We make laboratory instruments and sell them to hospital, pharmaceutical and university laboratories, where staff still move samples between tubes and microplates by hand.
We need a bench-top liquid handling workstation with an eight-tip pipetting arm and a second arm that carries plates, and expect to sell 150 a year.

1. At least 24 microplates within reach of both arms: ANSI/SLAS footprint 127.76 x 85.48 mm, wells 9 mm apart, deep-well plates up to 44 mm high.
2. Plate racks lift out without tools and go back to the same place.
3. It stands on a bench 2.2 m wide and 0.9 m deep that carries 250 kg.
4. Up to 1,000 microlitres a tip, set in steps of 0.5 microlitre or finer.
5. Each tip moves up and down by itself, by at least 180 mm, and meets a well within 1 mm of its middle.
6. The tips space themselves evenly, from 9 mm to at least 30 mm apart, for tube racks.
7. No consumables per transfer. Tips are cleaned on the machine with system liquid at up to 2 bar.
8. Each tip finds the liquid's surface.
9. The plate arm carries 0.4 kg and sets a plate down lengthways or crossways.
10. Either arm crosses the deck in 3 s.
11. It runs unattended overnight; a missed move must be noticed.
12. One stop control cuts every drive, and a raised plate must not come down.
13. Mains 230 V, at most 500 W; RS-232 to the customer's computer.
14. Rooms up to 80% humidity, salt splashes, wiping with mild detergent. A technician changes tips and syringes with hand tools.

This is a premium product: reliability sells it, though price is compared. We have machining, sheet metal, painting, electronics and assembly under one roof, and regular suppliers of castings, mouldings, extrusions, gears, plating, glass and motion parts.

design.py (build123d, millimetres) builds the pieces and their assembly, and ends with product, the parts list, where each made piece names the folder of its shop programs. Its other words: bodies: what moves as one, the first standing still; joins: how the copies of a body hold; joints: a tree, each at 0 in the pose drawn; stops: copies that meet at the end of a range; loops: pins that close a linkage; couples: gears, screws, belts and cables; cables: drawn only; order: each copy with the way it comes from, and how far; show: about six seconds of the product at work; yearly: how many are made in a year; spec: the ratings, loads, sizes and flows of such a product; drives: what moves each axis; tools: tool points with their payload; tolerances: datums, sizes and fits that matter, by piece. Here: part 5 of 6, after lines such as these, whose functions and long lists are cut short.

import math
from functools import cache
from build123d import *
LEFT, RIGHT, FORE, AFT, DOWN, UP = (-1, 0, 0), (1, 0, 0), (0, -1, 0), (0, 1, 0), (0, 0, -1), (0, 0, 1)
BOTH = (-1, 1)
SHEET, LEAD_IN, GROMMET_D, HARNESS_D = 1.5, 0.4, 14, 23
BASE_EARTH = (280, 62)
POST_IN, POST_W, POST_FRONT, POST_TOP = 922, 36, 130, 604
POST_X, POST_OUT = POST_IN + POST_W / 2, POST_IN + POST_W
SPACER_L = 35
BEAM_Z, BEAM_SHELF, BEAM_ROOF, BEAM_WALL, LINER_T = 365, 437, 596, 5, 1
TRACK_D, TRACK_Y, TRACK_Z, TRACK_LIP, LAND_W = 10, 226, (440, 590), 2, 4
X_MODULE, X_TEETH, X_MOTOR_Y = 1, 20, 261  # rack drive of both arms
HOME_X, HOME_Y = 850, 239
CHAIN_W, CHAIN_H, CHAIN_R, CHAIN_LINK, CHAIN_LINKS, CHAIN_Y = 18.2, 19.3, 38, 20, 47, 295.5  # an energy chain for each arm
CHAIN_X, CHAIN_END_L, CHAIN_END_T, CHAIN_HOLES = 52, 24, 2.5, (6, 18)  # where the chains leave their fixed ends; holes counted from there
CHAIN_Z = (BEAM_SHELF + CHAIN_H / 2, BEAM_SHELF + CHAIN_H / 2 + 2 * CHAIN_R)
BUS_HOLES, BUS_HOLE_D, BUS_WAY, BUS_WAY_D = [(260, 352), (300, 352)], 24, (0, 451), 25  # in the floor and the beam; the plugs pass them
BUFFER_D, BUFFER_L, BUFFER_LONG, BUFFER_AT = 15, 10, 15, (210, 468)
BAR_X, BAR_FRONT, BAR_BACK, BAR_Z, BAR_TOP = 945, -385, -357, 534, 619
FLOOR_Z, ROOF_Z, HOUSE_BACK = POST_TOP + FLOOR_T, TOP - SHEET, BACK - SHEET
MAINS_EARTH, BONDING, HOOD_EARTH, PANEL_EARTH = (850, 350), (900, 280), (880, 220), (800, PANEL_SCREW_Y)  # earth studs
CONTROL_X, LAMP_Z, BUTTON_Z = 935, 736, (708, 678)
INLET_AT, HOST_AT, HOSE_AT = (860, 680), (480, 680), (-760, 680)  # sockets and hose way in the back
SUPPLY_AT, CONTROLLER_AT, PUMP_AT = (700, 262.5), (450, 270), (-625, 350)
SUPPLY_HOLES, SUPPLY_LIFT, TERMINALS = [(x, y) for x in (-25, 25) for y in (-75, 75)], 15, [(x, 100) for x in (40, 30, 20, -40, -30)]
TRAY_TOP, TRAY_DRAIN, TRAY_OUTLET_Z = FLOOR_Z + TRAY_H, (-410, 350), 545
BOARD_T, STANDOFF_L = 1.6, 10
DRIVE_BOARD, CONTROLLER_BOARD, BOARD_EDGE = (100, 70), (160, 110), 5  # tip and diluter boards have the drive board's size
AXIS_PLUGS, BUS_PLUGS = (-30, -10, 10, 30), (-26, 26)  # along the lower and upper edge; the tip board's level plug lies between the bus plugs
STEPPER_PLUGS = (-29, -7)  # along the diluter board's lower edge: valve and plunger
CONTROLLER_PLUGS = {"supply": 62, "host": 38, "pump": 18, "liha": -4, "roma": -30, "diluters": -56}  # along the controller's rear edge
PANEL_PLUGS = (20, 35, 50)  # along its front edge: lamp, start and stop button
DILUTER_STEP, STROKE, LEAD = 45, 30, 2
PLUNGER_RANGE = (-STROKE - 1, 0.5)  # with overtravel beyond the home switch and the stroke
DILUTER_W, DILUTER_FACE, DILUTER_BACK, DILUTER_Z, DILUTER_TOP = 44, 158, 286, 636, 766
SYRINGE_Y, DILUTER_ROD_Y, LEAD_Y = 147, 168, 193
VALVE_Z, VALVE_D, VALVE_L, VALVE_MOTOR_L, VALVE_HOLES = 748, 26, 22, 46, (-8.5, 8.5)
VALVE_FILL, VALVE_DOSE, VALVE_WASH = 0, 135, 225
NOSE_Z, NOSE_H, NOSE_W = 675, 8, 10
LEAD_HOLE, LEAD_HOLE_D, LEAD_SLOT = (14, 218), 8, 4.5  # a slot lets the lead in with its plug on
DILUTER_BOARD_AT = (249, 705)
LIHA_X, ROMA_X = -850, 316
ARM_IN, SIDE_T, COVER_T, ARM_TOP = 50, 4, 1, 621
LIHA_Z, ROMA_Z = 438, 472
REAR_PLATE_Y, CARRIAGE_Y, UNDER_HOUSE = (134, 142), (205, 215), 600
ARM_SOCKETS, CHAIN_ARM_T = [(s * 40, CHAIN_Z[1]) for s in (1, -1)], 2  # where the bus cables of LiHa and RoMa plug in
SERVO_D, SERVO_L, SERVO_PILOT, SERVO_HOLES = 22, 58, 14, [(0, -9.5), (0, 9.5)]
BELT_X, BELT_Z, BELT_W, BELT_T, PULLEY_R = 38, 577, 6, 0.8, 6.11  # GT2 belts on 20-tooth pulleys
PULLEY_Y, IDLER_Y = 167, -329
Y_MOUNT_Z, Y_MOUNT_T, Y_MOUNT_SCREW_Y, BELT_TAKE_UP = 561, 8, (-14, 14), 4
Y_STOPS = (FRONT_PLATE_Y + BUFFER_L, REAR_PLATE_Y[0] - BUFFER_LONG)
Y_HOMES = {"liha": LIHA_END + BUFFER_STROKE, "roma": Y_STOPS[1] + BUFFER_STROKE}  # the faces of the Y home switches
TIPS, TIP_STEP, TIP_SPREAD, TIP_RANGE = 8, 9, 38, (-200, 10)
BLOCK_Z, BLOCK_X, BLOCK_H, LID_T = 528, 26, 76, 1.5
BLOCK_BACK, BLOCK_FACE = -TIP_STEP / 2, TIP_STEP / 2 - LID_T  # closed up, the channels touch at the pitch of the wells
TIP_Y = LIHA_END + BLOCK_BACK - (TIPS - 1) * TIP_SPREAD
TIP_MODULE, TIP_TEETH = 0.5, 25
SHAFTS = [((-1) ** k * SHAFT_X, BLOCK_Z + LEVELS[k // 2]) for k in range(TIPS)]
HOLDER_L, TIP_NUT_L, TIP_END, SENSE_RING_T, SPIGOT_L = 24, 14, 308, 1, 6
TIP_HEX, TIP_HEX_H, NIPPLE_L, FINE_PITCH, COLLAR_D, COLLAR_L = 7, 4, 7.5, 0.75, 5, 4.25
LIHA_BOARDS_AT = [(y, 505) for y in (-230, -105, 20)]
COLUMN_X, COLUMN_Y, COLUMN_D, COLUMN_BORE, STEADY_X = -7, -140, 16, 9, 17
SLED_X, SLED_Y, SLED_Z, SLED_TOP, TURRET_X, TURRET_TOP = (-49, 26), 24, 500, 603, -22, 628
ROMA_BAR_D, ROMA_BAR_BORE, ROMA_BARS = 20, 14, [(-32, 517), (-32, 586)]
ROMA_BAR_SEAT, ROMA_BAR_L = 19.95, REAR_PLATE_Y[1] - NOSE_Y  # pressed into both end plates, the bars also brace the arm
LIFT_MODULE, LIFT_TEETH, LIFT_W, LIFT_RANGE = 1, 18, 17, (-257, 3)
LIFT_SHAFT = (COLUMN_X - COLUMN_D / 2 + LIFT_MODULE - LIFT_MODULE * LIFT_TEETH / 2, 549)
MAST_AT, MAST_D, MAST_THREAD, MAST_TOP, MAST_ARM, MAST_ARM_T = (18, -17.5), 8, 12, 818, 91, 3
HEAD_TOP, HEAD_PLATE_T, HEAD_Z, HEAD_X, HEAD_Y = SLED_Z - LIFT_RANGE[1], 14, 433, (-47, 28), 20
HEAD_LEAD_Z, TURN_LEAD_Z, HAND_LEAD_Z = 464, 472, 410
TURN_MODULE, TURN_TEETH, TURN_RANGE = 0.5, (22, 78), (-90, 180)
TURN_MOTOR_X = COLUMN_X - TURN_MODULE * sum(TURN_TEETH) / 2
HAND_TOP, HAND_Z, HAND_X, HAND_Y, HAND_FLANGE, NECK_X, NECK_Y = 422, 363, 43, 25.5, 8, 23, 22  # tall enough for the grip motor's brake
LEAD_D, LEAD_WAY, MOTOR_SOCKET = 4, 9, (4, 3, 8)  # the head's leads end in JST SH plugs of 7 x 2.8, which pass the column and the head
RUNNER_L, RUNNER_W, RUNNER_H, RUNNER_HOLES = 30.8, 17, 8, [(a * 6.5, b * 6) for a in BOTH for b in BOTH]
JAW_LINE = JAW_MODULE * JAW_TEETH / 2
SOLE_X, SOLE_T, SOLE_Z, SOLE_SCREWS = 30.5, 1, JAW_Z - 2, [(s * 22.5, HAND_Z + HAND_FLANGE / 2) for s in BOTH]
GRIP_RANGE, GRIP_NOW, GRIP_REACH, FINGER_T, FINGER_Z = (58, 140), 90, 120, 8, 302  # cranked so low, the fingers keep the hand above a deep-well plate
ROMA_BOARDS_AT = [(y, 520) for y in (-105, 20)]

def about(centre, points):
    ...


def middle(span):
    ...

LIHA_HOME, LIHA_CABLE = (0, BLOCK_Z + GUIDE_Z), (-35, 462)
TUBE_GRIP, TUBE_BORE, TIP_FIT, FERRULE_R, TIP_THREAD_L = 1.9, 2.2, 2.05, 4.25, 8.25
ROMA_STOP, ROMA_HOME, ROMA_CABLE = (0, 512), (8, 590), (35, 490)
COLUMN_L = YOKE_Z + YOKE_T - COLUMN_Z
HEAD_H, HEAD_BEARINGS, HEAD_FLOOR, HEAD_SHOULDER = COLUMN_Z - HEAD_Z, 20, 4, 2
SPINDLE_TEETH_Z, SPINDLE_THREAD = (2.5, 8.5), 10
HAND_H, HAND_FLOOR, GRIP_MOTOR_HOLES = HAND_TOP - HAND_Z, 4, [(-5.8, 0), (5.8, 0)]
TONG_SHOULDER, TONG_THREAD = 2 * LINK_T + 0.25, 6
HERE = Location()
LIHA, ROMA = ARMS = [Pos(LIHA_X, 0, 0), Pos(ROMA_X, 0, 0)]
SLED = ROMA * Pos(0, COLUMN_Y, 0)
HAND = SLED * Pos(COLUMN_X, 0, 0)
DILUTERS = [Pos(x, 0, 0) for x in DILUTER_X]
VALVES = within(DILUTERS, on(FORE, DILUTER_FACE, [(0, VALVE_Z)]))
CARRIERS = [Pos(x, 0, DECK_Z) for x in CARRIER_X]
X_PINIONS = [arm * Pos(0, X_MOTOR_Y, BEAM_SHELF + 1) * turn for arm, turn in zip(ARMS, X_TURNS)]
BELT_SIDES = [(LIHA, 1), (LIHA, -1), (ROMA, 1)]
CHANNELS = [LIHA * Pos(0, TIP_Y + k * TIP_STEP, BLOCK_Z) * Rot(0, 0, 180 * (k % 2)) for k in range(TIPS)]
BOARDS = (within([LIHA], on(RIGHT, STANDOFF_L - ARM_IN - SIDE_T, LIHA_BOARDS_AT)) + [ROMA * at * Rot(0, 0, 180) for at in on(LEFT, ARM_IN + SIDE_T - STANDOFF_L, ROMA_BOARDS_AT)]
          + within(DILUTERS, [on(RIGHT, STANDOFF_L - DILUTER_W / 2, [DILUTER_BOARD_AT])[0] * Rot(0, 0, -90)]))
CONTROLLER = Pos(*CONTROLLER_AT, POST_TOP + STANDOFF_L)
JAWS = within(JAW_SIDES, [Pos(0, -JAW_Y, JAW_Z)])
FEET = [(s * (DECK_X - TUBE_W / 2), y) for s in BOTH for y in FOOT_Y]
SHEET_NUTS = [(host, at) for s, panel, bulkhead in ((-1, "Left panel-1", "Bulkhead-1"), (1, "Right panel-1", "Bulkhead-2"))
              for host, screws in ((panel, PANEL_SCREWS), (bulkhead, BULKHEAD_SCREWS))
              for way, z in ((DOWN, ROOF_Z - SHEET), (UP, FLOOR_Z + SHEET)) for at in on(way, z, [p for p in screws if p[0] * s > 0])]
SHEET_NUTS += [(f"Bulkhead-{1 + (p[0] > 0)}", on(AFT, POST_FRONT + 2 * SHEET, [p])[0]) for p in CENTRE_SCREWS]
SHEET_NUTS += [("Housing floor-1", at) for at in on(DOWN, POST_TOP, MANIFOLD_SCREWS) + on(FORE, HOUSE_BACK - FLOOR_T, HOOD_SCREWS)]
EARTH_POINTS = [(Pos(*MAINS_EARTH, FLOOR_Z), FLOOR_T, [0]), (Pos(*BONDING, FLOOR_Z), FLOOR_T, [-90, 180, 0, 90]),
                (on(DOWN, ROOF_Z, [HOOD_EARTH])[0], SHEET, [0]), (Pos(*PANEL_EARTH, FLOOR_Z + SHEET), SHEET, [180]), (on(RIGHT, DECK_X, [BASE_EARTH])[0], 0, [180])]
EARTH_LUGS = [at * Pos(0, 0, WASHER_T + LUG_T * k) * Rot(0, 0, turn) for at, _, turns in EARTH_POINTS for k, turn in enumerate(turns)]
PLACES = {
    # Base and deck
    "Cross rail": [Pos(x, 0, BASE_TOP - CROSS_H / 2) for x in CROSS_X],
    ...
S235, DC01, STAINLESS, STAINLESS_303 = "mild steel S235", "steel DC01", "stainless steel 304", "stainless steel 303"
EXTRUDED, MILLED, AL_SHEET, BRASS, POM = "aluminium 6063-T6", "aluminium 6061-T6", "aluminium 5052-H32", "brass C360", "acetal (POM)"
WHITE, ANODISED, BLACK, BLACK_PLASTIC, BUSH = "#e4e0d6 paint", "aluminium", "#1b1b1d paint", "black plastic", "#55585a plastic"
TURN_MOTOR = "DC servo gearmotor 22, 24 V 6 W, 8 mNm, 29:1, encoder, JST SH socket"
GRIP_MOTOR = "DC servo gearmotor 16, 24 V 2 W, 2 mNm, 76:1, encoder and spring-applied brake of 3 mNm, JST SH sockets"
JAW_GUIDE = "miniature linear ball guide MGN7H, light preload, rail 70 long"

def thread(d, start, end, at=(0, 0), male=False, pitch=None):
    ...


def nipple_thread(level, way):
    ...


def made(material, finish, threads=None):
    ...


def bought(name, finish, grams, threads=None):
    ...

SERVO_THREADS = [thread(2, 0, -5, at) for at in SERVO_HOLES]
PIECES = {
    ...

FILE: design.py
    "Holder stud": made(STAINLESS_303, "stainless steel", [thread(4, 1.5, 7, male=True), nipple_thread(-TIP_HEX_H, -1)]),
    "Tip holder": made(POM, BLACK_PLASTIC, [thread(6, end, end + way * TIP_THREAD_L, pitch=FINE_PITCH) for end, way in ((0, 1), (HOLDER_L, -1))]),
    "Sense ring": bought("tinned brass washer 6.1 x 8.5 x 1", "tin", 0.2),
    "Tip seat": made(STAINLESS_303, "stainless steel", [nipple_thread(SENSE_RING_T, 1), nipple_thread(-TIP_HEX_H, -1)]),
    "Tip collar": made(BRASS, "brass"),
    "Tip nut": made(BRASS, "nickel", [thread(6, 0, -TIP_THREAD_L, pitch=FINE_PITCH)]),
    "Tip": made("stainless steel 316", "#4a4e48 paint"),
    "Long link": made("phosphor bronze", "bronze"),
    "Short link": made("phosphor bronze", "bronze"),
    "Tong rivet": {**made("stainless steel 304", "stainless steel"), "set": True},
    "Tong screw": bought("precision shoulder screw M3 x 6, shoulder 4 ground to h4, with locking patch", "stainless steel", 1, [thread(3, -TONG_SHOULDER, -TONG_SHOULDER - TONG_THREAD,
        male=True)]),
    "Post block": made(MILLED, ANODISED),
    "Post block screw": {"bought": "ISO10642 M4x12"},
    "Tube post": made(AL_SHEET, WHITE),
    "Tube post screw": {"bought": "ISO7380 M4x10"},
    # Gripper arm
    "RoMa bar": bought(f"hardened and ground hollow shaft 20 h6 x {ROMA_BAR_L}, bore 14", "chrome", 620),
    "Sled": made(MILLED, ANODISED, [thread(MAST_D, TURRET_TOP, TURRET_TOP - MAST_THREAD - 2, MAST_AT)]),
    "Sled bushing": bought("linear ball bushing KH2030, 20 x 28 x 30", "steel", 33),
    "Column bush": bought("polymer plain bush 16 x 18 x 15", BUSH, 1),
    "Small bush": bought("polymer plain bush 8 x 10 x 15", BUSH, 1),
    "Pinion bush": bought("polymer plain bush 12 x 14 x 15", BUSH, 1),
    "Lift pinion": made(POM, "white plastic"),
    "Pinion sleeve": made(STAINLESS_303, "stainless steel"),
    "Sleeve screw": {"bought": "ISO7380 M3x10"},
    "Column": made(STAINLESS_303, "stainless steel"),
    "Steady rod": bought(f"hardened and ground shaft 8 h6 x {COLUMN_L}", "chrome", 162),
    "Yoke": made(MILLED, WHITE),
    "Column screw": {"bought": "ISO4026 M4x4"},
    "Mast": made("aluminium 7075-T6", ANODISED, [thread(MAST_D, 0, -MAST_THREAD, male=True)]),
    "Mast arm": made(AL_SHEET, WHITE),
    "Cable clip": bought("screw-on cable clip", BLACK_PLASTIC, 3),
    "Mast screw": {"bought": "ISO7380 M3x8"},
    "Head plate": made(MILLED, BLACK),
    "Head housing": made(MILLED, BLACK),
    "Head screw": {"bought": "ISO4762 M3x16"},
    "Turn motor": bought(TURN_MOTOR, "black paint", 120, SERVO_THREADS),
    "Turn motor shaft": bought(TURN_MOTOR, "steel", 2),
    "Turn motor screw": {"bought": "ISO4762 M2x8"},
    "Turn pinion": made(BRASS, "brass"),
    "Head bearing inner": {"bought": "BEARING 6800"},
    "Head bearing outer": {"bought": "BEARING 6800"},
    "Spindle": made(STAINLESS_303, "stainless steel", [thread(10, HEAD_Z + HEAD_BEARINGS - HAND_TOP - 1, HEAD_Z + HEAD_BEARINGS - HAND_TOP
        + SPINDLE_THREAD, male=True, pitch=0.75)]),
    "Inner spacer": made(STAINLESS_303, "stainless steel"),
    "Outer spacer": made(STAINLESS_303, "stainless steel"),
    "Spindle washer": bought("shim ring 10 x 13 x 1", "steel", 0.4),
    "Spindle nut": bought("self-locking bearing nut GUK M10 x 0.75", "zinc steel", 6, [thread(10, 0, 7.6, pitch=0.75)]),
    "Stop pin": bought("hardened dowel pin ISO 8734 4 m6 x 14", "steel", 1.4),
    "Spindle screw": {"bought": "ISO10642 M3x16"},
    "Gripper body": made(MILLED, BLACK),
    "Grip motor": bought(GRIP_MOTOR, "black paint", 50, [thread(2, 0, -5, at) for at in GRIP_MOTOR_HOLES]),
    "Grip motor shaft": bought(GRIP_MOTOR, "steel", 1.2),
    "Grip motor screw": {"bought": "ISO4762 M2x8"},
    "Grip pinion": made(STAINLESS_303, "stainless steel"),
    "Jaw rail": bought(JAW_GUIDE, "stainless steel", 15),
    "Jaw runner": bought(JAW_GUIDE, "stainless steel", 15, [thread(2, -RUNNER_H, 2.5 - RUNNER_H, at) for at in RUNNER_HOLES]),
    "Jaw rail screw": {"bought": "ISO4762 M2x6"},
    "Jaw": made("steel C45", "blackened steel"),
    "Jaw screw": {"bought": "ISO4762 M2x8"},
    "Jaw stop screw": {"bought": "ISO4762 M3x6"},
    "Gripper sole": made(STAINLESS, "stainless steel"),
    "Sole screw": {"bought": "ISO7380 M3x6"},
    "Right finger": made(MILLED, BLACK),
    "Left finger": made(MILLED, BLACK),
    "Finger screw": {"bought": "ISO7380 M3x16"},
    "Finger pad": made("rubber NBR", "#8a4a32 rubber"),
}
for name, piece in PIECES.items():
    if "bought" not in piece:
        piece["folder"] = name.lower().replace(" ", "_")


def every(*names):
    """All copies of those pieces."""
    return [f"{name}-{k + 1}" for name in names for k in range(len(PLACES.get(name, [HERE])))]


def share(k, n, *names):
    """The copies of those pieces that belong to the k-th of n like units."""
    return [copy for name in names for copy in every(name)[k * len(every(name)) // n:(k + 1) * len(every(name)) // n]]


def some(name, *numbers):
    return [f"{name}-{n}" for n in numbers]


def place_of(copy):
    name, _, number = copy.rpartition("-")
    return PLACES[name][int(number) - 1]


def point(place, *offset):
    return [round(v, 3) for v in (place * Pos(*offset or (0, 0, 0))).position]


def axis(place):
    return [round(v, 4) + 0 for v in Plane(place).z_dir]


# ---------------------------------------------------------------- Bodies, joints and drives
bodies, joints, couples, stops, loops, drives, joins = {"frame": []}, [], [], [], [], [], []
PER_MM = 180 / math.pi  # degrees a mm, on a radius of 1


def slide(name, on_body, body, copies, at, way, span, **more):
    bodies[body] = copies
    joints.append({"name": name, "type": "slide", "on": on_body, "moves": body, "at": at, "axis": list(way), "range": [round(v, 3) for v in span], **more})


def hinge(name, on_body, copies, at, way, **more):
    bodies[name] = copies
    joints.append({"name": name, "type": "hinge", "on": on_body, "moves": name, "at": at, "axis": list(way), **more})


def couple(follows, drive, ratio, follower, driver, **more):
    couples.append({"follows": follows, "drive": drive, "ratio": ratio, "between": [follower, driver], **more})


def stop(joint, span, low, high):
    stops.extend({"joint": joint, "at": round(at, 3), "between": pair} for at, pair in zip(span, (low, high)))


def drive(joint, case, output, rated, peak, speed, **more):
    drives.append({"joint": joint, "by": [case, output], "rated": rated, "peak": peak, "speed": speed, **more})


ARM_SHARED = ("X carriage", "Roller stud", "Roller nut", "X motor mount", "X mount screw", "X motor", "X motor screw", "Front plate screw", "Rear plate screw",
              "Carriage screw", "Arm cover screw", "Nose screw", "Roller spacer", "Nose bearing", "Nose roller screw", "Nose roller nut", "Long buffer", "Harness grommet",
              "Arm socket", "Chain arm", "Chain arm screw", "Moving chain end", "Chain end screw", "X home switch", "Y home switch", "Switch nut")
BELT_FIXED = ("Y motor mount", "Y mount screw", "Belt motor", "Belt motor screw", "Idler mount", "Idler mount screw", "Idler sleeve", "Idler screw", "Belt")
BELT_CLAMPED = ("Belt clamp", "Belt clamp screw", "Belt cap", "Belt cap screw")
SHAFT_FIXED = ("Shaft motor screw", "Shaft bearing outer")
SHAFT_TURNING = ("Coupling", "Coupling motor screw", "Coupling shaft screw", "Square shaft", "Shaft bearing inner")


def board_set(*numbers):
    """The arms' and the diluters' boards with their standoffs and screws."""
    return [copy for n in numbers for copy in [every("Tip board", "Drive board", "Diluter board")[n - 1], *share(n - 1, len(BOARDS) + 1, "Standoff", "Board screw")]]


def arm_frame(prefix):
    return every(*(f"{prefix} {part}" for part in ("left plate", "right plate", "front plate", "rear plate", "left cover", "right cover", "nose", "bar")))


# X: each arm reaches its far end with the other parked at the end of the rail.
X_END, X_GAP = POST_IN - BUFFER_L - ARM_IN, 2 * (ARM_IN + BUFFER_L)
LIHA_SPAN, ROMA_SPAN = (-X_END - LIHA_X, X_END - X_GAP - LIHA_X), (X_GAP - X_END - ROMA_X, X_END - ROMA_X)
slide("liha x", "frame", "liha", share(0, 2, *ARM_SHARED) + arm_frame("LiHa") + share(0, 3, *BELT_FIXED) + share(1, 3, *BELT_FIXED) + board_set(1, 2, 3)
      + [copy for k in range(TIPS) for copy in share(k, TIPS + 1, *SHAFT_FIXED)] + every("LiHa web", "Web screw", "Tip motor", "Post block", "Post block screw", "Tube post", "Tube post screw")
      + some("Buffer", 3, 5) + ["Arch gland-2", "Gland nut-2", "Sense grommet-1"],
      [LIHA_X, TRACK_Y, middle(TRACK_Z)], RIGHT, LIHA_SPAN, after={"roma x": ROMA_SPAN[1]})
slide("roma x", "frame", "roma", share(1, 2, *ARM_SHARED) + arm_frame("RoMa") + share(2, 3, *BELT_FIXED) + board_set(4, 5) + share(TIPS, TIPS + 1, *SHAFT_FIXED)
      + ["Lift motor-1"] + some("Buffer", 4, 6),
      [ROMA_X, TRACK_Y, middle(TRACK_Z)], RIGHT, ROMA_SPAN, after={"liha x": LIHA_SPAN[0]})
stop("liha x", LIHA_SPAN, ["X carriage-1", "Buffer-1"], some("Buffer", 3, 4))
stop("roma x", ROMA_SPAN, some("Buffer", 4, 3), ["X carriage-2", "Buffer-2"])
for k, arm in enumerate(("liha", "roma")):
    hinge(f"{arm} x pinion", arm, share(k, 2, "X motor shaft", "X pinion", "X pinion screw"), point(X_PINIONS[k]), UP)
    couple(f"{arm} x pinion", f"{arm} x", PER_MM / (X_MODULE * X_TEETH / 2), f"X pinion-{k + 1}", "X rack-1")
    drive(f"{arm} x", f"X motor-{k + 1}", f"X motor shaft-{k + 1}", 40, 45, 800)
    for n, roller in enumerate(share(k, 2, "Roller")):
        hinge(f"{arm} roller {n + 1}", arm, [roller], point(place_of(roller)), AFT)
        couples.append({"follows": f"{arm} roller {n + 1}", "drive": f"{arm} x", "between": [roller, f"Track-{n % 2 + 1}"], "friction": True})
    hinge(f"{arm} nose roller", arm, [f"Nose roller-{k + 1}"], point(PLACES["Nose roller"][k]), AFT)
    couples.append({"follows": f"{arm} nose roller", "drive": f"{arm} x", "between": [f"Nose roller-{k + 1}", "Front track-1"], "friction": True})

# LiHa: one belt moves the first channel, the other the last; the tongs space the rest evenly.
Y_SPAN = (Y_STOPS[0] - BLOCK_BACK - TIP_Y, (TIPS - 1) * (TIP_SPREAD - TIP_STEP))
GAP_SPAN = (BLOCK_FACE + LID_T - BLOCK_BACK - TIP_STEP, TIP_SPREAD - TIP_STEP)
SPREAD_SPAN = [(TIPS - 1) * gap for gap in GAP_SPAN]
for k in range(TIPS):
    n, body = k + 1, f"channel {k + 1}"
    copies = share(k, TIPS, "Channel block", "Channel lid", "Lid screw", "Tong screw", "Channel bushing", "Drag plunger")
    if k == 0:
        slide("liha y", "liha", body, copies + share(0, 3, *BELT_CLAMPED), point(CHANNELS[k]), AFT, Y_SPAN)
    elif k == TIPS - 1:
        slide("spread", "channel 1", body, copies + share(1, 3, *BELT_CLAMPED), point(CHANNELS[k]), AFT, SPREAD_SPAN)
    else:
        slide(f"gap {n}", "channel 1", body, copies, point(CHANNELS[k]), AFT, [k * gap for gap in GAP_SPAN])
    slide(f"tip {n}", body, f"rod {n}", share(k, TIPS, "Tip rod", "Rod cap", "Holder stud", "Tip holder", "Sense ring", "Tip seat", "Tip collar", "Tip nut", "Tip"), point(CHANNELS[k]), UP, TIP_RANGE)
    stop(f"tip {n}", TIP_RANGE, [f"Rod cap-{n}", f"Channel block-{n}"], [f"Holder stud-{n}", f"Channel block-{n}"])
    hinge(f"tip {n} pinion", body, [f"Tip pinion-{n}"], point(PLACES["Tip pinion"][k]), AFT)
    hinge(f"tip {n} shaft", "liha", share(k, TIPS + 1, *SHAFT_TURNING) + [f"Tip motor shaft-{n}"], point(PLACES["Coupling"][k]), AFT)
    couple(f"tip {n} pinion", f"tip {n}", (-1) ** k * PER_MM / (TIP_MODULE * TIP_TEETH / 2), f"Tip pinion-{n}", f"Tip rod-{n}")
    couple(f"tip {n} shaft", f"tip {n} pinion", 1, f"Square shaft-{n}", f"Tip pinion-{n}")
    drive(f"tip {n}", f"Tip motor-{n}", f"Tip motor shaft-{n}", 20, 30, 300)
    joins += [[bush, f"Channel block-{n}", "press"] for bush in share(k, TIPS, "Channel bushing")] + [[f"Tip-{n}", f"Tip collar-{n}", "solder"]]
    for layer, side in enumerate(("inner", "outer")):
        link = f"Short link-{layer + 1 + 2 * bool(k)}" if k in (0, TIPS - 1) else f"Long link-{2 * k + layer - 1}"
        rivets = [f"Tong rivet-{2 * k + layer + 1}"] if k < TIPS - 1 else []
        hinge(f"{side} link {n}", body, [link, *rivets], point(place_of(link)), RIGHT)
        if rivets:
            joins.append([rivets[0], link, "stake"])
            loops.append({"between": [f"{side} link {n}", f"{('outer', 'inner')[layer]} link {n + 1}"], "at": point(place_of(rivets[0])), "axis": list(RIGHT)})
stop("liha y", Y_SPAN, ["Belt clamp-1", "Buffer-5"], ["Belt clamp-2", "Long buffer-1"])
stop("spread", SPREAD_SPAN, some("Channel lid", TIPS, TIPS - 1), ["Belt clamp-2", "Long buffer-1"])  # further forward the controller ends the spread

# RoMa
ROMA_Y_SPAN = (Y_STOPS[0] + SLED_Y - COLUMN_Y, Y_STOPS[1] - SLED_Y - COLUMN_Y)
JAW_SPAN = tuple((opening - GRIP_NOW) / 2 for opening in GRIP_RANGE)
SLED_BUSHES = every("Sled bushing", "Column bush", "Small bush", "Pinion bush")
slide("roma y", "roma", "sled", every("Sled", "Pinion sleeve", "Sleeve screw", "Mast", "Mast arm", "Cable clip", "Mast screw")
      + SLED_BUSHES + share(2, 3, *BELT_CLAMPED), point(SLED, ROMA_BARS[0][0], 0, LIFT_SHAFT[1]), AFT, ROMA_Y_SPAN)
stop("roma y", ROMA_Y_SPAN, ["Sled-1", "Buffer-6"], ["Sled-1", "Long buffer-2"])
slide("roma z", "sled", "column", every("Column", "Steady rod", "Yoke", "Column screw", "Head plate", "Head housing", "Head screw", "Turn motor", "Turn motor screw", "Head bearing outer", "Outer spacer")
      + some("Stop pin", 1, 2), point(HAND, 0, 0, LIFT_SHAFT[1]), UP, LIFT_RANGE)
stop("roma z", LIFT_RANGE, ["Yoke-1", "Sled-1"], ["Head plate-1", "Sled-1"])
hinge("lift pinion", "sled", ["Lift pinion-1"], point(SLED, LIFT_SHAFT[0], 0, LIFT_SHAFT[1]), AFT)
hinge("lift shaft", "roma", share(TIPS, TIPS + 1, *SHAFT_TURNING) + ["Lift motor shaft-1"], point(PLACES["Coupling"][-1]), AFT)
couple("lift pinion", "roma z", -PER_MM / (LIFT_MODULE * LIFT_TEETH / 2), "Lift pinion-1", "Column-1")
couple("lift shaft", "lift pinion", 1, f"Square shaft-{TIPS + 1}", "Lift pinion-1")
drive("roma z", "Lift motor-1", "Lift motor shaft-1", 40, 100, 150, brake=True)
hinge("rotator", "column", every("Spindle", "Inner spacer", "Spindle washer", "Spindle nut", "Spindle screw", "Head bearing inner", "Gripper body", "Grip motor", "Grip motor screw", "Gripper sole", "Sole screw")
      + every("Jaw rail", "Jaw rail screw", "Jaw stop screw") + ["Stop pin-3"], point(HAND, 0, 0, HEAD_Z), UP, range=list(TURN_RANGE))
stop("rotator", TURN_RANGE, some("Stop pin", 3, 1), some("Stop pin", 3, 2))
hinge("turn pinion", "column", ["Turn motor shaft-1", "Turn pinion-1"], point(SLED, TURN_MOTOR_X, 0, HEAD_Z), UP)
couple("turn pinion", "rotator", -TURN_TEETH[1] / TURN_TEETH[0], "Turn pinion-1", "Spindle-1")
drive("rotator", "Turn motor-1", "Turn motor shaft-1", 0.55, 1.5, 90)
for k, (name, side, way) in enumerate((("grip", "Right", RIGHT), ("left jaw", "Left", LEFT))):
    slide(name, "rotator", f"{side.lower()} jaw", share(k, 2, "Jaw runner", "Jaw", "Jaw screw", "Finger screw", "Finger pad") + [f"{side} finger-1"], point(JAWS[k]), way, JAW_SPAN)
    stop(name, JAW_SPAN, *[[f"Jaw runner-{k + 1}", end] for end in share(k, 2, "Jaw stop screw")])
    joins += [[pad, f"{side} finger-1", "glue"] for pad in share(k, 2, "Finger pad")]
hinge("grip pinion", "rotator", ["Grip motor shaft-1", "Grip pinion-1"], point(HAND, 0, 0, HAND_Z), UP)
couple("grip pinion", "grip", PER_MM / JAW_LINE, "Grip pinion-1", "Jaw-1")
couple("left jaw", "grip pinion", JAW_LINE / PER_MM, "Jaw-2", "Grip pinion-1")
drive("grip", "Grip motor-1", "Grip motor shaft-1", 20, 40, 20, brake=True)

# Belts: each clamp pinches the inner strand. The belt runs with it, but is listed with its arm
BELT_PER_TURN = 40
for k, (joint, arm, speed) in enumerate((("liha y", "liha", 350), ("spread", "liha", 100), ("roma y", "roma", 350))):
    n = k + 1
    hinge(f"{joint} pulley", arm, share(k, 3, "Belt motor shaft", "Pulley", "Pulley screw"), point(PLACES["Pulley"][k]), UP)
    hinge(f"{joint} idler", arm, [f"Idler-{n}"], point(PLACES["Idler"][k]), UP)
    couple(f"{joint} pulley", joint, -BELT_SIDES[k][1] * 360 / BELT_PER_TURN, f"Pulley-{n}", f"Belt clamp-{n}", belt=f"Belt-{n}")
    couples.append({"follows": f"{joint} idler", "drive": f"{joint} pulley", "between": [f"Idler-{n}", f"Pulley-{n}"], "belt": f"Belt-{n}"})
    drive(joint, f"Belt motor-{n}", f"Belt motor shaft-{n}", 29, 50, speed, **({"with": "liha y"} if joint == "spread" else {}))

# Diluters
for k in range(TIPS):
    n = k + 1
    slide(f"plunger {n}", "frame", f"plunger {n}", share(k, TIPS, "Plunger carriage", "Lead nut", "Home magnet", "Syringe plunger", "Plunger screw"),
          point(DILUTERS[k], 0, DILUTER_ROD_Y, NOSE_Z), UP, PLUNGER_RANGE)
    stop(f"plunger {n}", PLUNGER_RANGE, *[[f"Plunger carriage-{n}", f"Diluter frame-{n}"]] * 2)
    hinge(f"lead screw {n}", "frame", [f"Lead screw-{n}"], point(PLACES["Lead screw"][k]), UP)
    couple(f"lead screw {n}", f"plunger {n}", -360 / LEAD, f"Lead screw-{n}", f"Lead nut-{n}")
    joins += [[copy, f"Plunger carriage-{n}", "press"] for copy in share(k, TIPS, "Lead nut", "Home magnet")]
    drive(f"plunger {n}", f"Plunger motor-{n}", f"Lead screw-{n}", 60, 70, 25)
    hinge(f"valve {n}", "frame", share(k, TIPS, "Valve shaft", "Valve plug"), point(VALVES[k]), FORE, range=[VALVE_FILL, VALVE_WASH])
    drive(f"valve {n}", f"Valve motor-{n}", f"Valve shaft-{n}", 0.2, 0.3, 180)

# The front microplate, which the gripper lifts off its site
slide("plate", "frame", "plate", ["Microplate-1"], point(PLACES["Microplate"][0]), UP, (0, 115), loose=True)

# ---------------------------------------------------------------- Joins; the base is MIG welded, and the screws on the moving arms are set with thread locker
joins += [[rail, end, "weld"] for rail in every("Front rail", "Rear rail") for end in every("Left rail", "Right rail", "Cross rail")]
joins += [[nut_, rail, "weld"] for k, rail in enumerate(every("Left rail", "Right rail")) for nut_ in share(k, 2, "Foot weld nut")]
# The tracks are pushed into their grooves, whose lips are then rolled tight
joins += [[track, "X beam-1", "crimp"] for track in every("Track")] + [["Front track-1", "Front bar-1", "crimp"], ["Beam liner-1", "X beam-1", "glue"]]
joins += [[locator, f"Carrier-{k + 1}", "stake"] for k in range(len(CARRIERS)) for locator in share(k, len(CARRIERS), "Locator")]
joins += [[pin, "Deck-1", "press"] for pin in every("Deck pin")]
joins += [[copy, "Deck-1", "rests"] for copy in every("Carrier", "Wash station")] + [[plate, "Carrier-1", "rests"] for plate in every("Microplate")[1:]]
BOARD_HOSTS = ["LiHa left plate-1"] * len(LIHA_BOARDS_AT) + ["RoMa right plate-1"] * len(ROMA_BOARDS_AT) + every("Diluter frame", "Housing floor")
joins += [[standoff, host, "press"] for k, host in enumerate(BOARD_HOSTS) for standoff in share(k, len(BOARD_HOSTS), "Standoff")]
joins += [[nut_, host, "press"] for nut_, (host, _) in zip(every("Sheet nut"), SHEET_NUTS)]
joins += [[stud_, host, "press"] for stud_, host in zip(every("Earth stud"), every("Housing floor", "Housing floor", "Hood", "Right panel"))]
joins += [[pin, host, "press"] for pin, host in zip(every("Stop pin"), every("Head housing", "Head housing", "Gripper body"))]
joins += [[pin, post, "press"] for k, post in enumerate(every("Left upright", "Right upright")) for pin in share(k, 2, "Foot dowel")]
joins += [[pin, "X beam-1", "press"] for pin in every("Beam dowel")]
joins += [[bush, "Sled-1", "press"] for bush in SLED_BUSHES]
joins += [[bar, plate, "press"] for bar in every("RoMa bar") for plate in every("RoMa front plate", "RoMa rear plate")]
joins += [[ring_, f"{'LiHa' if k < TIPS else 'RoMa'} front plate-1", "press"] for k, ring_ in enumerate(every("Shaft bearing outer"))]
joins += [[inner, shaft, "press"] for inner, shaft in zip(every("Shaft bearing inner"), every("Square shaft"))]
joins += [[outer, "Head housing-1", "press"] for outer in every("Head bearing outer")]
joins += [["Turn pinion-1", "Turn motor shaft-1", "glue"], ["Grip pinion-1", "Grip motor shaft-1", "glue"]]
GROMMETS = every("Hose grommet", "Bus grommet", "Drain grommet", "Lead grommet", "Harness grommet", "Sense grommet")
GROMMET_HOSTS = 3 * ["Housing floor-1"] + every("Back wall", "Back wall", "Diluter frame", "LiHa rear plate", "RoMa rear plate", "LiHa left cover")
joins += [[grommet_, host, "snap"] for grommet_, host in zip(GROMMETS, GROMMET_HOSTS)]


# ---------------------------------------------------------------- Order of assembly
def put(copies, way=UP, travel=60, **more):
    return [{"put": [copies] if isinstance(copies, str) else copies, "from": list(way), "travel": travel, **more}]


def driven(copies, travel=30, back=False):
    """Screws, nuts and the like, each along its own axis."""
    ways = {}
    for copy in copies:
        ways.setdefault(tuple(-v + 0 if back else v for v in axis(place_of(copy))), []).append(copy)
    return [step for way, like in ways.items() for step in put(like, way, travel)]


def first(*copies):
    return [{"put": list(copies)}]


def group(name, steps, way, travel, **more):
    """Built aside, then put in as one."""
    return [{"group": name, "steps": steps}, *put("@" + name, way, travel, **more)]


def fit_board(n, slid_from=None):
    board_, *rest = board_set(n)
    return driven(rest[:4], 15, back=True) + (put(board_, slid_from, 80) if slid_from else driven([board_], 20)) + driven(rest[4:], 12)


def with_nuts(sheet):
    return first(sheet) + driven([nut_ for nut_, (host, _) in zip(every("Sheet nut"), SHEET_NUTS) if host == sheet], 8)

def earth_steps(k):
    lugs = [lug for lug in every("Earth lug") if (place_of(lug).position - EARTH_POINTS[k][0].position).length < 5]
    stack = [step for copy in (f"Earth lock washer-{k + 1}", *lugs) for step in driven([copy], 10)]
    return driven(every("Earth stud")[k:k + 1], 12, back=True) + stack + driven([every("Earth nut", "Earth screw")[k]], 10)


def carriage_steps(k):
    steps = first(f"X carriage-{k + 1}") + driven([f"Arm socket-{k + 1}"], 15)
    for stud_, wheel in zip(share(k, 2, "Roller stud"), share(k, 2, "Roller")):
        steps += put([stud_, wheel], AFT, 25)
    return steps + driven(share(k, 2, "Roller nut")) + group(f"x drive {k + 1}", first(f"X motor mount-{k + 1}") + put(share(k, 2, "X motor", "X motor shaft"), UP, 35)
        + driven(share(k, 2, "X motor screw")) + put(f"X pinion-{k + 1}", DOWN, 25) + driven([f"X pinion screw-{k + 1}"], 10)
        + put(f"X home switch-{k + 1}", UP, 40) + put(f"Switch nut-{2 * k + 1}", UP, 12), AFT, 40) \
        + driven(share(k, 2, "X mount screw")) + driven([f"Buffer-{k + 3}"], 15) + put(f"Chain arm-{k + 1}", AFT, 70) + driven(share(k, 2, "Chain arm screw"), 15) \
        + put(f"Moving chain end-{k + 1}", UP, 15) + driven(share(k, 2, "Chain end screw"), 25)


def shaft_motor_steps(k, motor):
    return group(f"shaft motor {k + 1}", first(*motor) + put(f"Coupling-{k + 1}", FORE, 20) + driven([f"Coupling motor screw-{k + 1}"], 8), AFT, 35) \
        + driven(share(k, TIPS + 1, "Shaft motor screw"), 15)


def shaft_steps(k):
    """The bearing is pressed onto its shaft on the bench. The shaft then passes front plate and pinion, and slips into its coupling as the bearing goes into its seat."""
    return group(f"shaft {k + 1}", first(f"Square shaft-{k + 1}") + put(share(k, TIPS + 1, "Shaft bearing inner", "Shaft bearing outer"), FORE, 12), FORE, 500) \
        + driven([f"Coupling shaft screw-{k + 1}"], 8)


def belt_motor_steps(k):
    return group(f"belt motor {k + 1}", first(f"Y motor mount-{k + 1}") + put(share(k, 3, "Belt motor", "Belt motor shaft"), DOWN, 20) + driven(share(k, 3, "Belt motor screw"), 15)
                 + put(f"Pulley-{k + 1}", UP, 15) + driven([f"Pulley screw-{k + 1}"], 8), AFT, 90) + driven(share(k, 3, "Y mount screw"))


def idler_steps(k):
    return put(f"Idler mount-{k + 1}", AFT, 20) + driven(share(k, 3, "Idler mount screw")) + put(share(k, 3, "Idler sleeve", "Idler"), UP, 20) + driven([f"Idler screw-{k + 1}"])


def belt_steps(k):
    return [{"put": [f"Belt-{k + 1}"], "in_place": "threaded"}] + driven([f"Belt cap-{k + 1}"], 8) + driven(share(k, 3, "Belt cap screw"), 7)


def channel_steps(k):
    n, face = k + 1, (AFT, FORE)[k % 2]
    steps = first(f"Channel block-{n}") + put(share(k, TIPS, "Channel bushing"), face, 20)
    foot = [step for name in ("Holder stud", "Tip holder", "Sense ring", "Tip seat") for step in put(f"{name}-{n}", DOWN, 12)]
    foot += group(f"tip {n}", first(f"Tip-{n}") + put(f"Tip collar-{n}", UP, 12), DOWN, 12) + put(f"Tip nut-{n}", DOWN, 105)
    steps += group(f"tip rod {n}", first(f"Tip rod-{n}") + put(f"Rod cap-{n}", UP, 12) + foot, face, 15)
    steps += put(f"Tip pinion-{n}", face, 15) + put(f"Channel lid-{n}", face, 15) + driven(share(k, TIPS, "Lid screw"), 12) + driven([f"Drag plunger-{n}"], 25)
    if k in (0, TIPS - 1):
        steps += put(f"Belt clamp-{1 + bool(k)}", (FORE, AFT)[k % 2], 45) + driven(share(bool(k), 3, "Belt clamp screw"), 12)
    return group(f"channel {n}", steps, FORE, 400)


def arm_closing_steps(k, prefix, belts, shafts, boards):
    """Front plate, square shafts, side plates, belt drives, carriage and covers."""
    steps = group(f"{prefix} front", first(f"{prefix} front plate-1") + driven([f"Buffer-{k + 5}"], 15) + [step for b in belts for step in idler_steps(b)], FORE, 40)
    steps += [step for s in shafts for step in shaft_steps(s)]
    for side, way in (("left", LEFT), ("right", RIGHT)):
        plate = f"{prefix} {side} plate-1"
        fitted = [step for n in boards if BOARD_HOSTS[n - 1] == plate for step in fit_board(n)]
        if plate == "LiHa left plate-1":
            fitted += put("Post block-1", RIGHT, 20) + driven(every("Post block screw"))
        steps += group(plate[:-2], first(plate) + fitted, way, 40) if fitted else put(plate, way, 40)
    steps += driven(share(k, 2, "Front plate screw", "Rear plate screw")) + [step for b in belts for step in belt_motor_steps(b) + belt_steps(b)]
    if prefix == "LiHa":
        steps += put("LiHa web-1", DOWN, 145) + driven(every("Web screw"), 12)
    steps += group(f"{prefix} carriage", carriage_steps(k), AFT, 60) + driven(share(k, 2, "Carriage screw"))
    steps += put(f"{prefix} left cover-1", LEFT, 60) + put(f"{prefix} right cover-1", RIGHT, 60) + driven(share(k, 2, "Arm cover screw"))
    steps += put(f"{prefix} nose-1", FORE, 20) + driven(share(k, 2, "Nose screw")) + put(f"Roller spacer-{k + 1}", FORE, 15)
    return steps + put(share(k, 2, "Nose bearing", "Nose roller"), FORE, 15) + driven([f"Nose roller screw-{k + 1}"], 35) + driven([f"Nose roller nut-{k + 1}"], 10)


liha_steps = first("LiHa rear plate-1") + [step for k in range(TIPS) for step in shaft_motor_steps(k, share(k, TIPS, "Tip motor", "Tip motor shaft"))]
liha_steps += driven(["Long buffer-1", "Harness grommet-1"], 15) + put("Y home switch-1", AFT, 40) + put("Switch nut-2", AFT, 12) + put(every("LiHa bar"), FORE, 20)
liha_steps += [step for k in reversed(range(TIPS)) for step in channel_steps(k)]
TONG_LINKS = [[bodies[f"{side} link {k + 1}"][0] for k in range(TIPS)] for side in ("inner", "outer")]
liha_steps += group("tongs", first(TONG_LINKS[0][0]) + put(TONG_LINKS[0][1:], RIGHT, 10) + put(TONG_LINKS[1], RIGHT, 10) + driven(every("Tong rivet"), 10), RIGHT, 20)
liha_steps += driven(every("Tong screw"), 12) + arm_closing_steps(0, "LiHa", (0, 1), range(TIPS), (1, 2, 3))
liha_steps += driven(["Sense grommet-1"], 10) + put("Tube post-1", UP, 20) + driven(every("Tube post screw"), 12) + put("Arch gland-2", UP, 20) + put("Gland nut-2", DOWN, 15)

hand_steps = first("Gripper body-1") + put("Stop pin-3", UP, 10)
hand_steps += put(every("Grip motor", "Grip motor shaft"), UP, 80) + driven(every("Grip motor screw"))
hand_steps += [step for k in (0, 1) for step in put(share(k, 2, "Jaw rail", "Jaw runner"), DOWN, 20)] + driven(every("Jaw rail screw", "Jaw stop screw"), 12)
hand_steps += put("Grip pinion-1", DOWN, 20) + put(every("Jaw"), DOWN, 20) + driven(every("Jaw screw"), 12) + put("Gripper sole-1", DOWN, 35) + driven(every("Sole screw"), 12)
hand_steps += put("Right finger-1", RIGHT, 30) + put("Left finger-1", LEFT, 30) + driven(every("Finger screw"), 20)
hand_steps += put(share(0, 2, "Finger pad"), LEFT, 10) + put(share(1, 2, "Finger pad"), RIGHT, 10) + put("Spindle-1", UP, 15) + driven(every("Spindle screw"))
head_steps = first("Head housing-1") + put(some("Stop pin", 1, 2), DOWN, 10)
head_steps += put(share(0, 2, "Head bearing inner", "Head bearing outer"), UP, 55) + put(every("Inner spacer", "Outer spacer"), UP, 50)
head_steps += put(share(1, 2, "Head bearing inner", "Head bearing outer"), UP, 45)
head_steps += put(every("Turn motor", "Turn motor shaft"), UP, 70) + driven(every("Turn motor screw"), 12) + put("Turn pinion-1", DOWN, 15) + group("hand", hand_steps, DOWN, 50)
head_steps += put("Spindle washer-1", UP, 40) + put("Spindle nut-1", UP, 40) + put("Head plate-1", UP, 25) + driven(every("Head screw"))
head_steps += put(every("Column", "Steady rod"), UP, 20) + driven(some("Column screw", 1, 2), 20)
sled_steps = first("Sled-1") + driven(every("Sled bushing"), 30) + put("Pinion bush-1", FORE, 20)
sled_steps += put(share(0, 2, "Column bush", "Small bush"), DOWN, 20) + put(share(1, 2, "Column bush", "Small bush"), UP, 20)
sled_steps += group("head", head_steps, DOWN, 410) + put("Yoke-1", UP, 20) + driven(some("Column screw", 3, 4), 20)
sled_steps += put("Lift pinion-1", AFT, 45) + put("Pinion sleeve-1", AFT, 25) + driven(every("Sleeve screw"), 12)
sled_steps += put("Belt clamp-3", FORE, 45) + driven(share(2, 3, "Belt clamp screw"), 12) + put("Mast-1", UP, 15) + put("Mast arm-1", UP, 15) + put("Cable clip-1", UP, 15) + driven(every("Mast screw"), 20)
roma_steps = first("RoMa rear plate-1") + shaft_motor_steps(TIPS, every("Lift motor", "Lift motor shaft")) + driven(["Long buffer-2", "Harness grommet-2"], 15)
roma_steps += put("Y home switch-2", AFT, 40) + put("Switch nut-4", AFT, 12)
roma_steps += put(every("RoMa bar"), FORE, 20) + group("sled", sled_steps, FORE, 300)
roma_steps += arm_closing_steps(1, "RoMa", (2,), (TIPS,), (4, 5))

beam_steps = first("X beam-1") + put(every("Track"), RIGHT, 2 * POST_IN + 10) + put("Beam liner-1", RIGHT, 2 * POST_IN + 10) + driven(every("Home flag screw"), 190)
beam_steps += group("LiHa", liha_steps, LEFT, 200) + group("RoMa", roma_steps, RIGHT, 720)
beam_steps += [{"put": ["X rack-1"], "path": [[0, 4, 0], [2 * POST_IN, 0, 0]]}] + driven(every("Rack screw"), 190)
beam_steps += [{"put": every("Fixed chain end"), "path": [[0, 0, 30], [0, -120, 0]]}] + driven(every("Trough screw"), 190)


def diluter_steps(k):
    n = k + 1
    steps = first(f"Diluter frame-{n}") + group(f"plunger carriage {n}", first(f"Plunger carriage-{n}") + put(f"Lead nut-{n}", UP, 30) + put(f"Home magnet-{n}", LEFT, 8), AFT, 40)
    steps += put(f"Diluter rod-{n}", UP, 80) + driven([f"Diluter rod screw-{n}"], 12)
    steps += put(f"Rod holder-{n}", UP, 15) + driven(share(k, TIPS, "Rod holder screw"), 10)
    steps += put(share(k, TIPS, "Plunger motor", "Lead screw"), DOWN, 75) + driven(share(k, TIPS, "Plunger motor screw"), 12)
    steps += put(share(k, TIPS, "Valve motor", "Valve shaft"), AFT, 20)
    steps += group(f"valve {n}", first(*share(k, TIPS, "Valve", "Valve plug")) + put(share(k, TIPS, "Syringe barrel", "Syringe plunger"), DOWN, 12)
                   + driven(some("Fitting", 2 * k + 1, 2 * k + 2), 12), FORE, 30)
    steps += driven(share(k, TIPS, "Valve screw", "Plunger screw", "Lead grommet")) + fit_board(k + 6, AFT)
    return group(f"diluter {n}", steps, UP, 180) + driven(share(k, TIPS, "Diluter screw"), 12)


floor_steps = with_nuts("Housing floor-1") + earth_steps(0) + earth_steps(1)
floor_steps += put("Diluter bay-1") + driven(every("Bay screw")) + driven(every("Standoff")[-4:], 15, back=True)
floor_steps += put("Controller board-1") + driven(every("Board screw")[-4:]) + group("supply", first("Power supply-1") + driven(every("Supply spacer"), 10), UP, 60)
floor_steps += group("drip tray", first("Drip tray-1") + driven(["Drain fitting-2"], 10), UP, 60) + put(every("Wash pump", "Manifold"))
floor_steps += driven(every("Supply screw", "Pump screw", "Manifold screw"), 50) + driven(every("Pump nut"), 10) + driven(every("Feed fitting", "Outlet fitting"), 10)
floor_steps += driven(every("Bus grommet", "Hose grommet"), 12) + put(every("Mains inlet", "Host socket"), AFT, 45) + driven(every("Socket screw"), 10) + driven(every("Socket nut"), 8)
floor_steps += [step for k in range(TIPS) for step in diluter_steps(k)] + [step for sheet in every("Bulkhead", "Left panel") for step in group(sheet, with_nuts(sheet), UP, 210)]
floor_steps += group("right panel", with_nuts("Right panel-1") + earth_steps(3) + put(every("Ready lamp", "Start button", "Stop button"), FORE, 30) + put(every("Control nut"), AFT, 25), UP, 60)
floor_steps += driven(every("Panel screw")) + put("Centre panel-1", FORE, 20) + driven(every("Centre screw"))
hood_steps = first("Hood-1") + put("Arch gland-1", UP, 20) + put("Gland nut-1", DOWN, 15) + earth_steps(2)

order = first("Front rail-1") + put(every("Left rail"), LEFT) + put(every("Right rail"), RIGHT) + put(every("Cross rail"), UP, 90) + put("Rear rail-1", AFT)
order += put(every("Foot weld nut"), DOWN, 10) + earth_steps(4)
for k in range(len(FEET)):
    order += group(f"foot {k + 1}", first(f"Foot-{k + 1}") + put(f"Foot lock nut-{k + 1}", UP, 35), DOWN, 30)
order += put("Fascia-1", FORE, 70) + driven(every("Fascia screw")) + group("deck", first("Deck-1") + put(every("Deck pin"), UP, 10), UP, 60) + driven(every("Deck screw"))
order += put("Skirt-1", LEFT) + put("Skirt-2", RIGHT) + driven(every("Skirt screw"))
for k, post in enumerate(every("Left upright", "Right upright")):
    order += group(post[:-2], first(post) + put(share(k, 2, "Foot dowel"), DOWN, 20) + driven([f"Beam ledge-{k + 1}"]) + driven(share(k, 2, "Ledge screw")), UP, 60)
order += driven(every("Base bolt"), 95) + group("X beam", beam_steps, UP, 320) + driven(every("Beam dowel"), 55) + driven(every("Beam bolt"), 65)
order += driven(some("Buffer", 1, 2, 7, 8), 7) + put("Left bracket-1", LEFT) + put("Right bracket-1", RIGHT) + driven(every("Bracket screw"), 15)
order += group("front bar", first("Front bar-1") + put("Front track-1", RIGHT, 2 * BAR_X + 10) + put("Shield-1", UP, 20) + driven(every("Shield screw"), 15), FORE, 60)
order += driven(every("Bar screw")) + group("housing", floor_steps, UP, 60) + driven(every("Floor bolt", "Floor screw"))
order += group("hood", hood_steps, UP, 60) + driven(every("Hood screw", "Roof knob")) + put("Back wall-1", AFT) + put(every("Drain grommet"), AFT, 10) + driven(every("Wall screw", "Cover spacer"))
order += put("Left side cover-1", LEFT) + put("Right side cover-1", RIGHT) + driven(every("Side cover screw"))
order += group("wash station", first("Wash station-1") + driven(["Drain fitting-1"], 10), UP, 20)
for k in range(len(CARRIERS)):
    order += group(f"carrier {k + 1}", first(f"Carrier-{k + 1}") + put(share(k, len(CARRIERS), "Locator"), UP, 10), UP, 20)
order += put(every("Microplate"), UP, 20)

# ---------------------------------------------------------------- Cables, tubes and hoses
def cable(d, finish, *legs, bend=0):
    """Each leg is a body, a place and corner points in that place. The corners are bent to a radius of 3.2 d, or to the one given."""
    corners_ = [(body, Vector(point(place, *p))) for body, place, *points in legs for p in points]
    ways = [(b - a) for (_, a), (_, b) in zip(corners_, corners_[1:])]
    room = [way.length * (0.95 if k in (0, len(ways) - 1) else 0.5) for k, way in enumerate(ways)]
    stations = [(*corners_[0], ways[0])]
    for k, (body, at) in enumerate(corners_[1:-1]):
        before, after = ways[k].normalized(), ways[k + 1].normalized()
        reach = min((bend or 3.2 * d) * math.tan(math.radians(before.get_angle(after)) / 2), room[k], room[k + 1])
        stations += [(body, at - before * reach, before), (body, at + after * reach, after)]
    stations.append((*corners_[-1], ways[-1]))
    kept = [here for here, ahead in zip(stations, stations[1:]) if (ahead[1] - here[1]).length > d / 2 or here is stations[0]] + stations[-1:]
    return [{"d": d, "finish": finish, "through": [[body, [round(v, 2) for v in at], [round(v, 3) + 0 for v in way.normalized()]] for body, at, way in kept]}]


def plug(board_, along, edge, out, size=DRIVE_BOARD):
    """The mouth of a plug on a board's lower (-1) or upper (1) edge, and a point straight out from it."""
    return board_, (along, edge * (size[1] / 2 - 1), BOARD_T + 3), (along, edge * (size[1] / 2 + out), BOARD_T + 3)


def into(body, place, *points):
    return body, place, *points[::-1]


def from_controller(name, out):
    return "frame", *plug(CONTROLLER, CONTROLLER_PLUGS[name], 1, out, CONTROLLER_BOARD)


def fixed(*points):
    return "frame", HERE, *points


LEAD_GREY, LEAD_BLACK, LEAD_EARTH, TUBE = "#8d8a86 plastic", "black rubber", "#7fae2a plastic", "clear"
LOOM_Z = POST_TOP + STANDOFF_L + BOARD_T + 3

# Supply rails
#   230 V: inlet with switch and two T 6.3 A fuses -> brown and blue wire -> power supply.
#   Earth: inlet -> a stud of its own in the housing's floor; a second stud -> power supply, hood, right panel and base. The other covers are bonded by their bare screw seats.
#   24 V, 21 A: power supply (with its own fan) -> red and black wire of 2.5 mm2 -> controller.
#   24 V logic, 1 A: controller's fuse of 2 A -> all bus cables; each board makes its own 5 V, 0.3 A from it.
#   24 V drives, 16 A with every motor at its rating: controller's fuse of 20 A -> two relays of 30 A in series -> a fuse for each branch:
#     LiHa 7.3 A, fuse 7.5 A; RoMa 4 A, fuse 5 A; diluters 4 A (the choppers take 0.5 A a diluter), fuse 5 A; all in bus cables of 1 mm2 with plugs of 10 A. Pump 0.85 A, fuse 2 A, plug 3 A.
#   The stop button latches. One break contact feeds the start button and the self-holding relay, which feeds the coils of both drive relays: a stop cuts all drives
#   and lets the brakes of lift and grip fall in, and they stay dead until Start is pressed. The other contact tells the processor, which stays live and reads the rail behind
#   each relay, so that it finds a welded one. It closes them once the self-holding relay has charged the boards' capacitors from the logic rail through 47 ohms.
# Drivers and inputs; each axis plug carries one H-bridge with a chopper's current limit, the encoder's 5 V, A and B, and a home input
#   Tip boards 1 and 2, 0.78 A a plug: tips 1 to 4 and 5 to 8, and their level leads, whose screens the capacitance converter drives.
#   Drive boards, plugs 1 to 4 limited to 0.24, 1.1, 1.6 and 2.4 A; plugs 1 to 3 are JST PH of 2 A, plug 4 is a JST PUD of 3 A:
#     1, LiHa: spare, Y with home switch, spread, X with home switch.
#     2, RoMa: grip, rotator, the grip's brake, spare. The brake's two wires run in the grip's lead and have small plugs of their own.
#     3, RoMa: the lift's brake, Y with home switch, lift, X with home switch.
#   Diluter boards 1 to 8: the valve's stepper at 0.3 A and the plunger's at 0.8 A a phase, each with its encoder against lost steps; a Hall switch homes the plunger.
#   Spread, tips, lift, rotator, grip and valves home on their stops, which their encoders find.
#   Controller: RS-232 to the host socket, RS-485 in the bus cables with its termination and idle bias, a MOSFET for the wash pump, an output for the lamp.
TERMINAL_Y, TERMINAL_Z, INLET_BACK = SUPPLY_AT[1] + TERMINALS[0][1], FLOOR_Z + SUPPLY_LIFT + 40, HOUSE_BACK - 35
cables = []
for k, colour in enumerate(("#6b3f22 plastic", "#2255bb plastic")):
    x, z = SUPPLY_AT[0] + TERMINALS[k][0], INLET_AT[1] + 6 + 10 * k
    cables += cable(2.5, colour, fixed((INLET_AT[0], INLET_BACK, z), (INLET_AT[0], 335, z), (x + 30, 335, z), (x, TERMINAL_Y, z), (x, TERMINAL_Y, TERMINAL_Z)))


def from_lug(k):
    """Out of the barrel of that earth lug."""
    return "frame", EARTH_LUGS[k], (0, -15, 1.75), (0, -32, 1.75)


EARTH_X, BASE_LEAD_X = SUPPLY_AT[0] + TERMINALS[2][0], POST_OUT + SPACER_L / 2
cables += cable(2.5, LEAD_EARTH, from_lug(0), fixed((INLET_AT[0], MAINS_EARTH[1] - 32, 668), (INLET_AT[0], INLET_BACK, 668)))
cables += cable(2.5, LEAD_EARTH, from_lug(1), fixed((810, BONDING[1], FLOOR_Z + 3), (780, 378, 690), (EARTH_X, 378, 690), (EARTH_X, TERMINAL_Y, 690), (EARTH_X, TERMINAL_Y, TERMINAL_Z)))
cables += cable(2.5, LEAD_EARTH, from_lug(2), fixed((930, 360, 660), (930, 200, 770), (910, 300, 790)), into(*from_lug(5)))  # long enough to lift the hood
cables += cable(2.5, LEAD_EARTH, from_lug(3), into(*from_lug(6)))
cables += cable(2.5, LEAD_EARTH, from_lug(4), fixed((BASE_LEAD_X, BONDING[1], FLOOR_Z + 5), (BASE_LEAD_X, BASE_EARTH[0], 105)), ("frame", EARTH_LUGS[7], (0, -24, 1.75), (0, -15, 1.75)))
for k, colour in enumerate(("#c0281e plastic", "black plastic")):
    x, pole = SUPPLY_AT[0] + TERMINALS[3 + k][0], CONTROLLER_PLUGS["supply"] + 2.5 - 5 * k
    cables += cable(3.5, colour, fixed((x, TERMINAL_Y, TERMINAL_Z), (x, TERMINAL_Y, 690 + 5 * k), (620, TERMINAL_Y, 690 + 5 * k), (570, 350 + 5 * k, LOOM_Z)),
                    into("frame", *plug(CONTROLLER, pole, 1, 25 + 5 * k, CONTROLLER_BOARD)))
cables += cable(4, LEAD_GREY, from_controller("host", 35), fixed((HOST_AT[0], 360, HOST_AT[1]), (HOST_AT[0], HOUSE_BACK - 10, HOST_AT[1])))
for along, z in zip(PANEL_PLUGS, (LAMP_Z, *BUTTON_Z)):
    cables += cable(4, LEAD_GREY, ("frame", *plug(CONTROLLER, along, -1, 35, CONTROLLER_BOARD)), fixed((CONTROLLER_AT[0] + along, 190, z), (CONTROL_X, 190, z), (CONTROL_X, POST_FRONT + 20, z)))
cables += cable(4, LEAD_BLACK, from_controller("pump", 25), fixed((CONTROLLER_AT[0] + CONTROLLER_PLUGS["pump"], 350, 700), (-370, 350, 700), (-400, 300, 690), (-555, 300, 690),
                                                                 (-555, PUMP_AT[1], TRAY_TOP + 26), (PUMP_AT[0] + 38, PUMP_AT[1], TRAY_TOP + 26)))

# Diluters: the bus goes from board to board behind their frames.
DILUTER_BOARDS = BOARDS[-TIPS:]
bus_out = from_controller("diluters", 18), fixed((CONTROLLER_AT[0] + CONTROLLER_PLUGS["diluters"], 343, 680), (230, 310, 680))
for k in reversed(range(TIPS)):
    board_, edge = DILUTER_BOARDS[k], DILUTER_BOARD_AT[0] - DRIVE_BOARD[1] / 2
    cables += cable(5, LEAD_BLACK, *bus_out, into("frame", *plug(board_, BUS_PLUGS[k % 2], 1, 22)))
    bus_out = [("frame", *plug(board_, BUS_PLUGS[1 - k % 2], 1, 22))]
    x, y = LEAD_HOLE
    to_valve = [(0, edge - 4, VALVE_Z), (0, DILUTER_FACE + SHEET + VALVE_MOTOR_L, VALVE_Z)]
    to_plunger = [(x, edge - 7, 700), (x, y, 660), (x, y, 624), (x - 4, LEAD_Y + 17.5, 624)]
    for along, ends in zip(STEPPER_PLUGS, (to_valve, to_plunger)):
        cables += cable(4, LEAD_GREY, ("frame", *plug(board_, along, -1, 5)), ("frame", DILUTERS[k], *ends))

# The arms' bus cables go down behind the beam, through it and through the energy chains, and plug into the carriages. The chains' links are drawn as one strand
HARNESS = [(4.1 * (a + b / 2), 3.6 * b) for b in (-2, -1, 0, 1, 2) for a in range(-2, 3) if abs(a + b) <= 2]  # places in the rear plates' cable holes
CHAIN_STRAIGHT = CHAIN_LINKS * CHAIN_LINK - math.pi * CHAIN_R
for k, (arm, place, (x, y), side) in enumerate(zip(("liha", "roma"), ARMS, BUS_HOLES, BOTH)):
    (low, high), (across, _), hole = CHAIN_Z, ARM_SOCKETS[k], (LIHA_CABLE, ROMA_CABLE)[k]
    turn = (side * (CHAIN_X + CHAIN_STRAIGHT + CHAIN_END_L / 2) + place.position.X) / 2
    loop = [["frame", [round(turn + side * r, 2), CHAIN_Y, z], way] for r, z, way in ((0, low, [side, 0, 0]), (CHAIN_R, middle(CHAIN_Z), [0, 0, 1]), (0, high, [-side, 0, 0]))]
    ends = ["frame", [side * CHAIN_X, CHAIN_Y, low], [side, 0, 0]], [arm, point(place, side * CHAIN_END_L / 2, CHAIN_Y, high), [-side, 0, 0]]
    cables.append({"d": CHAIN_W, "finish": BLACK_PLASTIC, "through": [ends[0], *loop, ends[1]]})
    lead_in = fixed((CONTROLLER_AT[0] + CONTROLLER_PLUGS[arm], 362 - 8 * k, 670 - 8 * k), (x, y, 670 - 8 * k), (x, y, BUS_WAY[1] + 7 * (1 - k)),
                    (side * 4, y, BUS_WAY[1] + 7 * (1 - k)), (side * 4, CHAIN_Y, low), (side * (CHAIN_X - CHAIN_END_L), CHAIN_Y, low))
    before, = cable(5, LEAD_BLACK, from_controller(arm, 37 - 8 * k), lead_in)
    after, = cable(5, LEAD_BLACK, (arm, place, (0, CHAIN_Y, high), (across, CHAIN_Y, high), (across, CARRIAGE_Y[1] + 7, high)))
    cables.append({**before, "through": before["through"] + loop + after["through"]})
    inside = [(across, CARRIAGE_Y[1] - 9, high), (across * 0.8, 184, high - 16), (across * 0.8, 184, hole[1] + 8), (hole[0], 165, hole[1] - 5), (hole[0], 124, hole[1] - 5), (side * 38, 85, 545 + 20 * k)]
    cables += cable(5, LEAD_BLACK, (arm, place, *inside), into(arm, *plug(BOARDS[2 + 2 * k], BUS_PLUGS[1 - k], 1, 15)))
for arm, k, way in (("liha", 2, 1), ("liha", 1, 1), ("roma", 4, -1)):
    cables += cable(5, LEAD_BLACK, (arm, *plug(BOARDS[k], BUS_PLUGS[0] * way, 1, 15)), into(arm, *plug(BOARDS[k - 1], BUS_PLUGS[1] * way, 1, 15)))


def rear_lead(arm, board_, socket, way, *ends):
    """From an axis plug along the side plate, and through the rear plate to what stands behind it."""
    place, hole = (LIHA, LIHA_CABLE) if arm == "liha" else (ROMA, ROMA_CABLE)
    x, z = about(hole, HARNESS)[way]
    along = (x - 4, 100, LIHA_Z + 20) if arm == "liha" else (x + 5, 80, ROMA_Z + 7)
    return cable(4, LEAD_GREY, (arm, *plug(BOARDS[board_], AXIS_PLUGS[socket], -1, 9)), (arm, place, along, (x, 126, z), (x, 155, z), *ends))


for k, (x, z) in enumerate(SHAFTS):
    side, y = math.copysign(1, x), 181 + 4.2 * (k // 2)
    cables += rear_lead("liha", k // 4, k % 4, 7 + k, (side * 35, y, 466), (side * 35, y, z), (x + side * (SERVO_D / 2 - 0.3), y, z))
for arm, board_, way in (("liha", 2, 15), ("roma", 4, 8)):
    side = -1 if arm == "liha" else 1
    cables += rear_lead(arm, board_, 3, way, (side * 27, 195, 490), (side * 20, 225, 500), (side * 10, 230, 530), (0, 232, 540), (0, X_MOTOR_Y - 15.7, 540))
    cables += rear_lead(arm, board_, 3, way + 1, (side * 26, 198, 484), (side * 10, 220, 490), (0, HOME_Y, 490), (0, HOME_Y, BEAM_SHELF + 35.5))
    home = LIHA_HOME if arm == "liha" else ROMA_HOME
    cables += rear_lead(arm, board_, 1, way + 2, (side * 47.5, 184, 482), (side * 47.5, 191, 552), (side * 42, 191, home[1]), (home[0], 180, home[1]), (home[0], Y_HOMES[arm] + 30, home[1]))
for arm, board_, socket, way, side in (("liha", 2, 1, 18, 1), ("liha", 2, 2, 6, -1), ("roma", 4, 1, 11, 1)):
    cables += rear_lead(arm, board_, socket, way, (side * BELT_X, PULLEY_Y, 482), (side * BELT_X, PULLEY_Y, Y_MOUNT_Z - SERVO_L))
for socket, way, y in ((2, 13, 185), (0, 14, 198)):  # the lift's motor and brake
    cables += rear_lead("roma", 4, socket, way, (18, 158, 494), (15, y, LIFT_SHAFT[1]), (LIFT_SHAFT[0] + SERVO_D / 2 - 0.3, y, LIFT_SHAFT[1]))

# The head's two cables are tied to the side plate, make a bow for the sled's travel, climb the mast, loop over the yoke and go down the column.
# The grip motor's then hangs in a loop for the rotator's turn, behind the jaws and higher than a deep-well plate.
TURN_LEAD = [("column", SLED, (COLUMN_X - 2.1, 0, TURN_LEAD_Z), (TURN_MOTOR_X + SERVO_D / 2 + MOTOR_SOCKET[0], 0, TURN_LEAD_Z))]
GRIP_LEAD = [("column", SLED, (COLUMN_X + 2.1, 0, HEAD_LEAD_Z), (50, 0, HEAD_LEAD_Z), (62, 20, 430)),
             ("rotator", HAND, (83, 34, SOLE_Z), (57, 34, SOLE_Z), (52, 26, HAND_LEAD_Z), (40, 0, HAND_LEAD_Z), (8 + MOTOR_SOCKET[0], 0, HAND_LEAD_Z))]
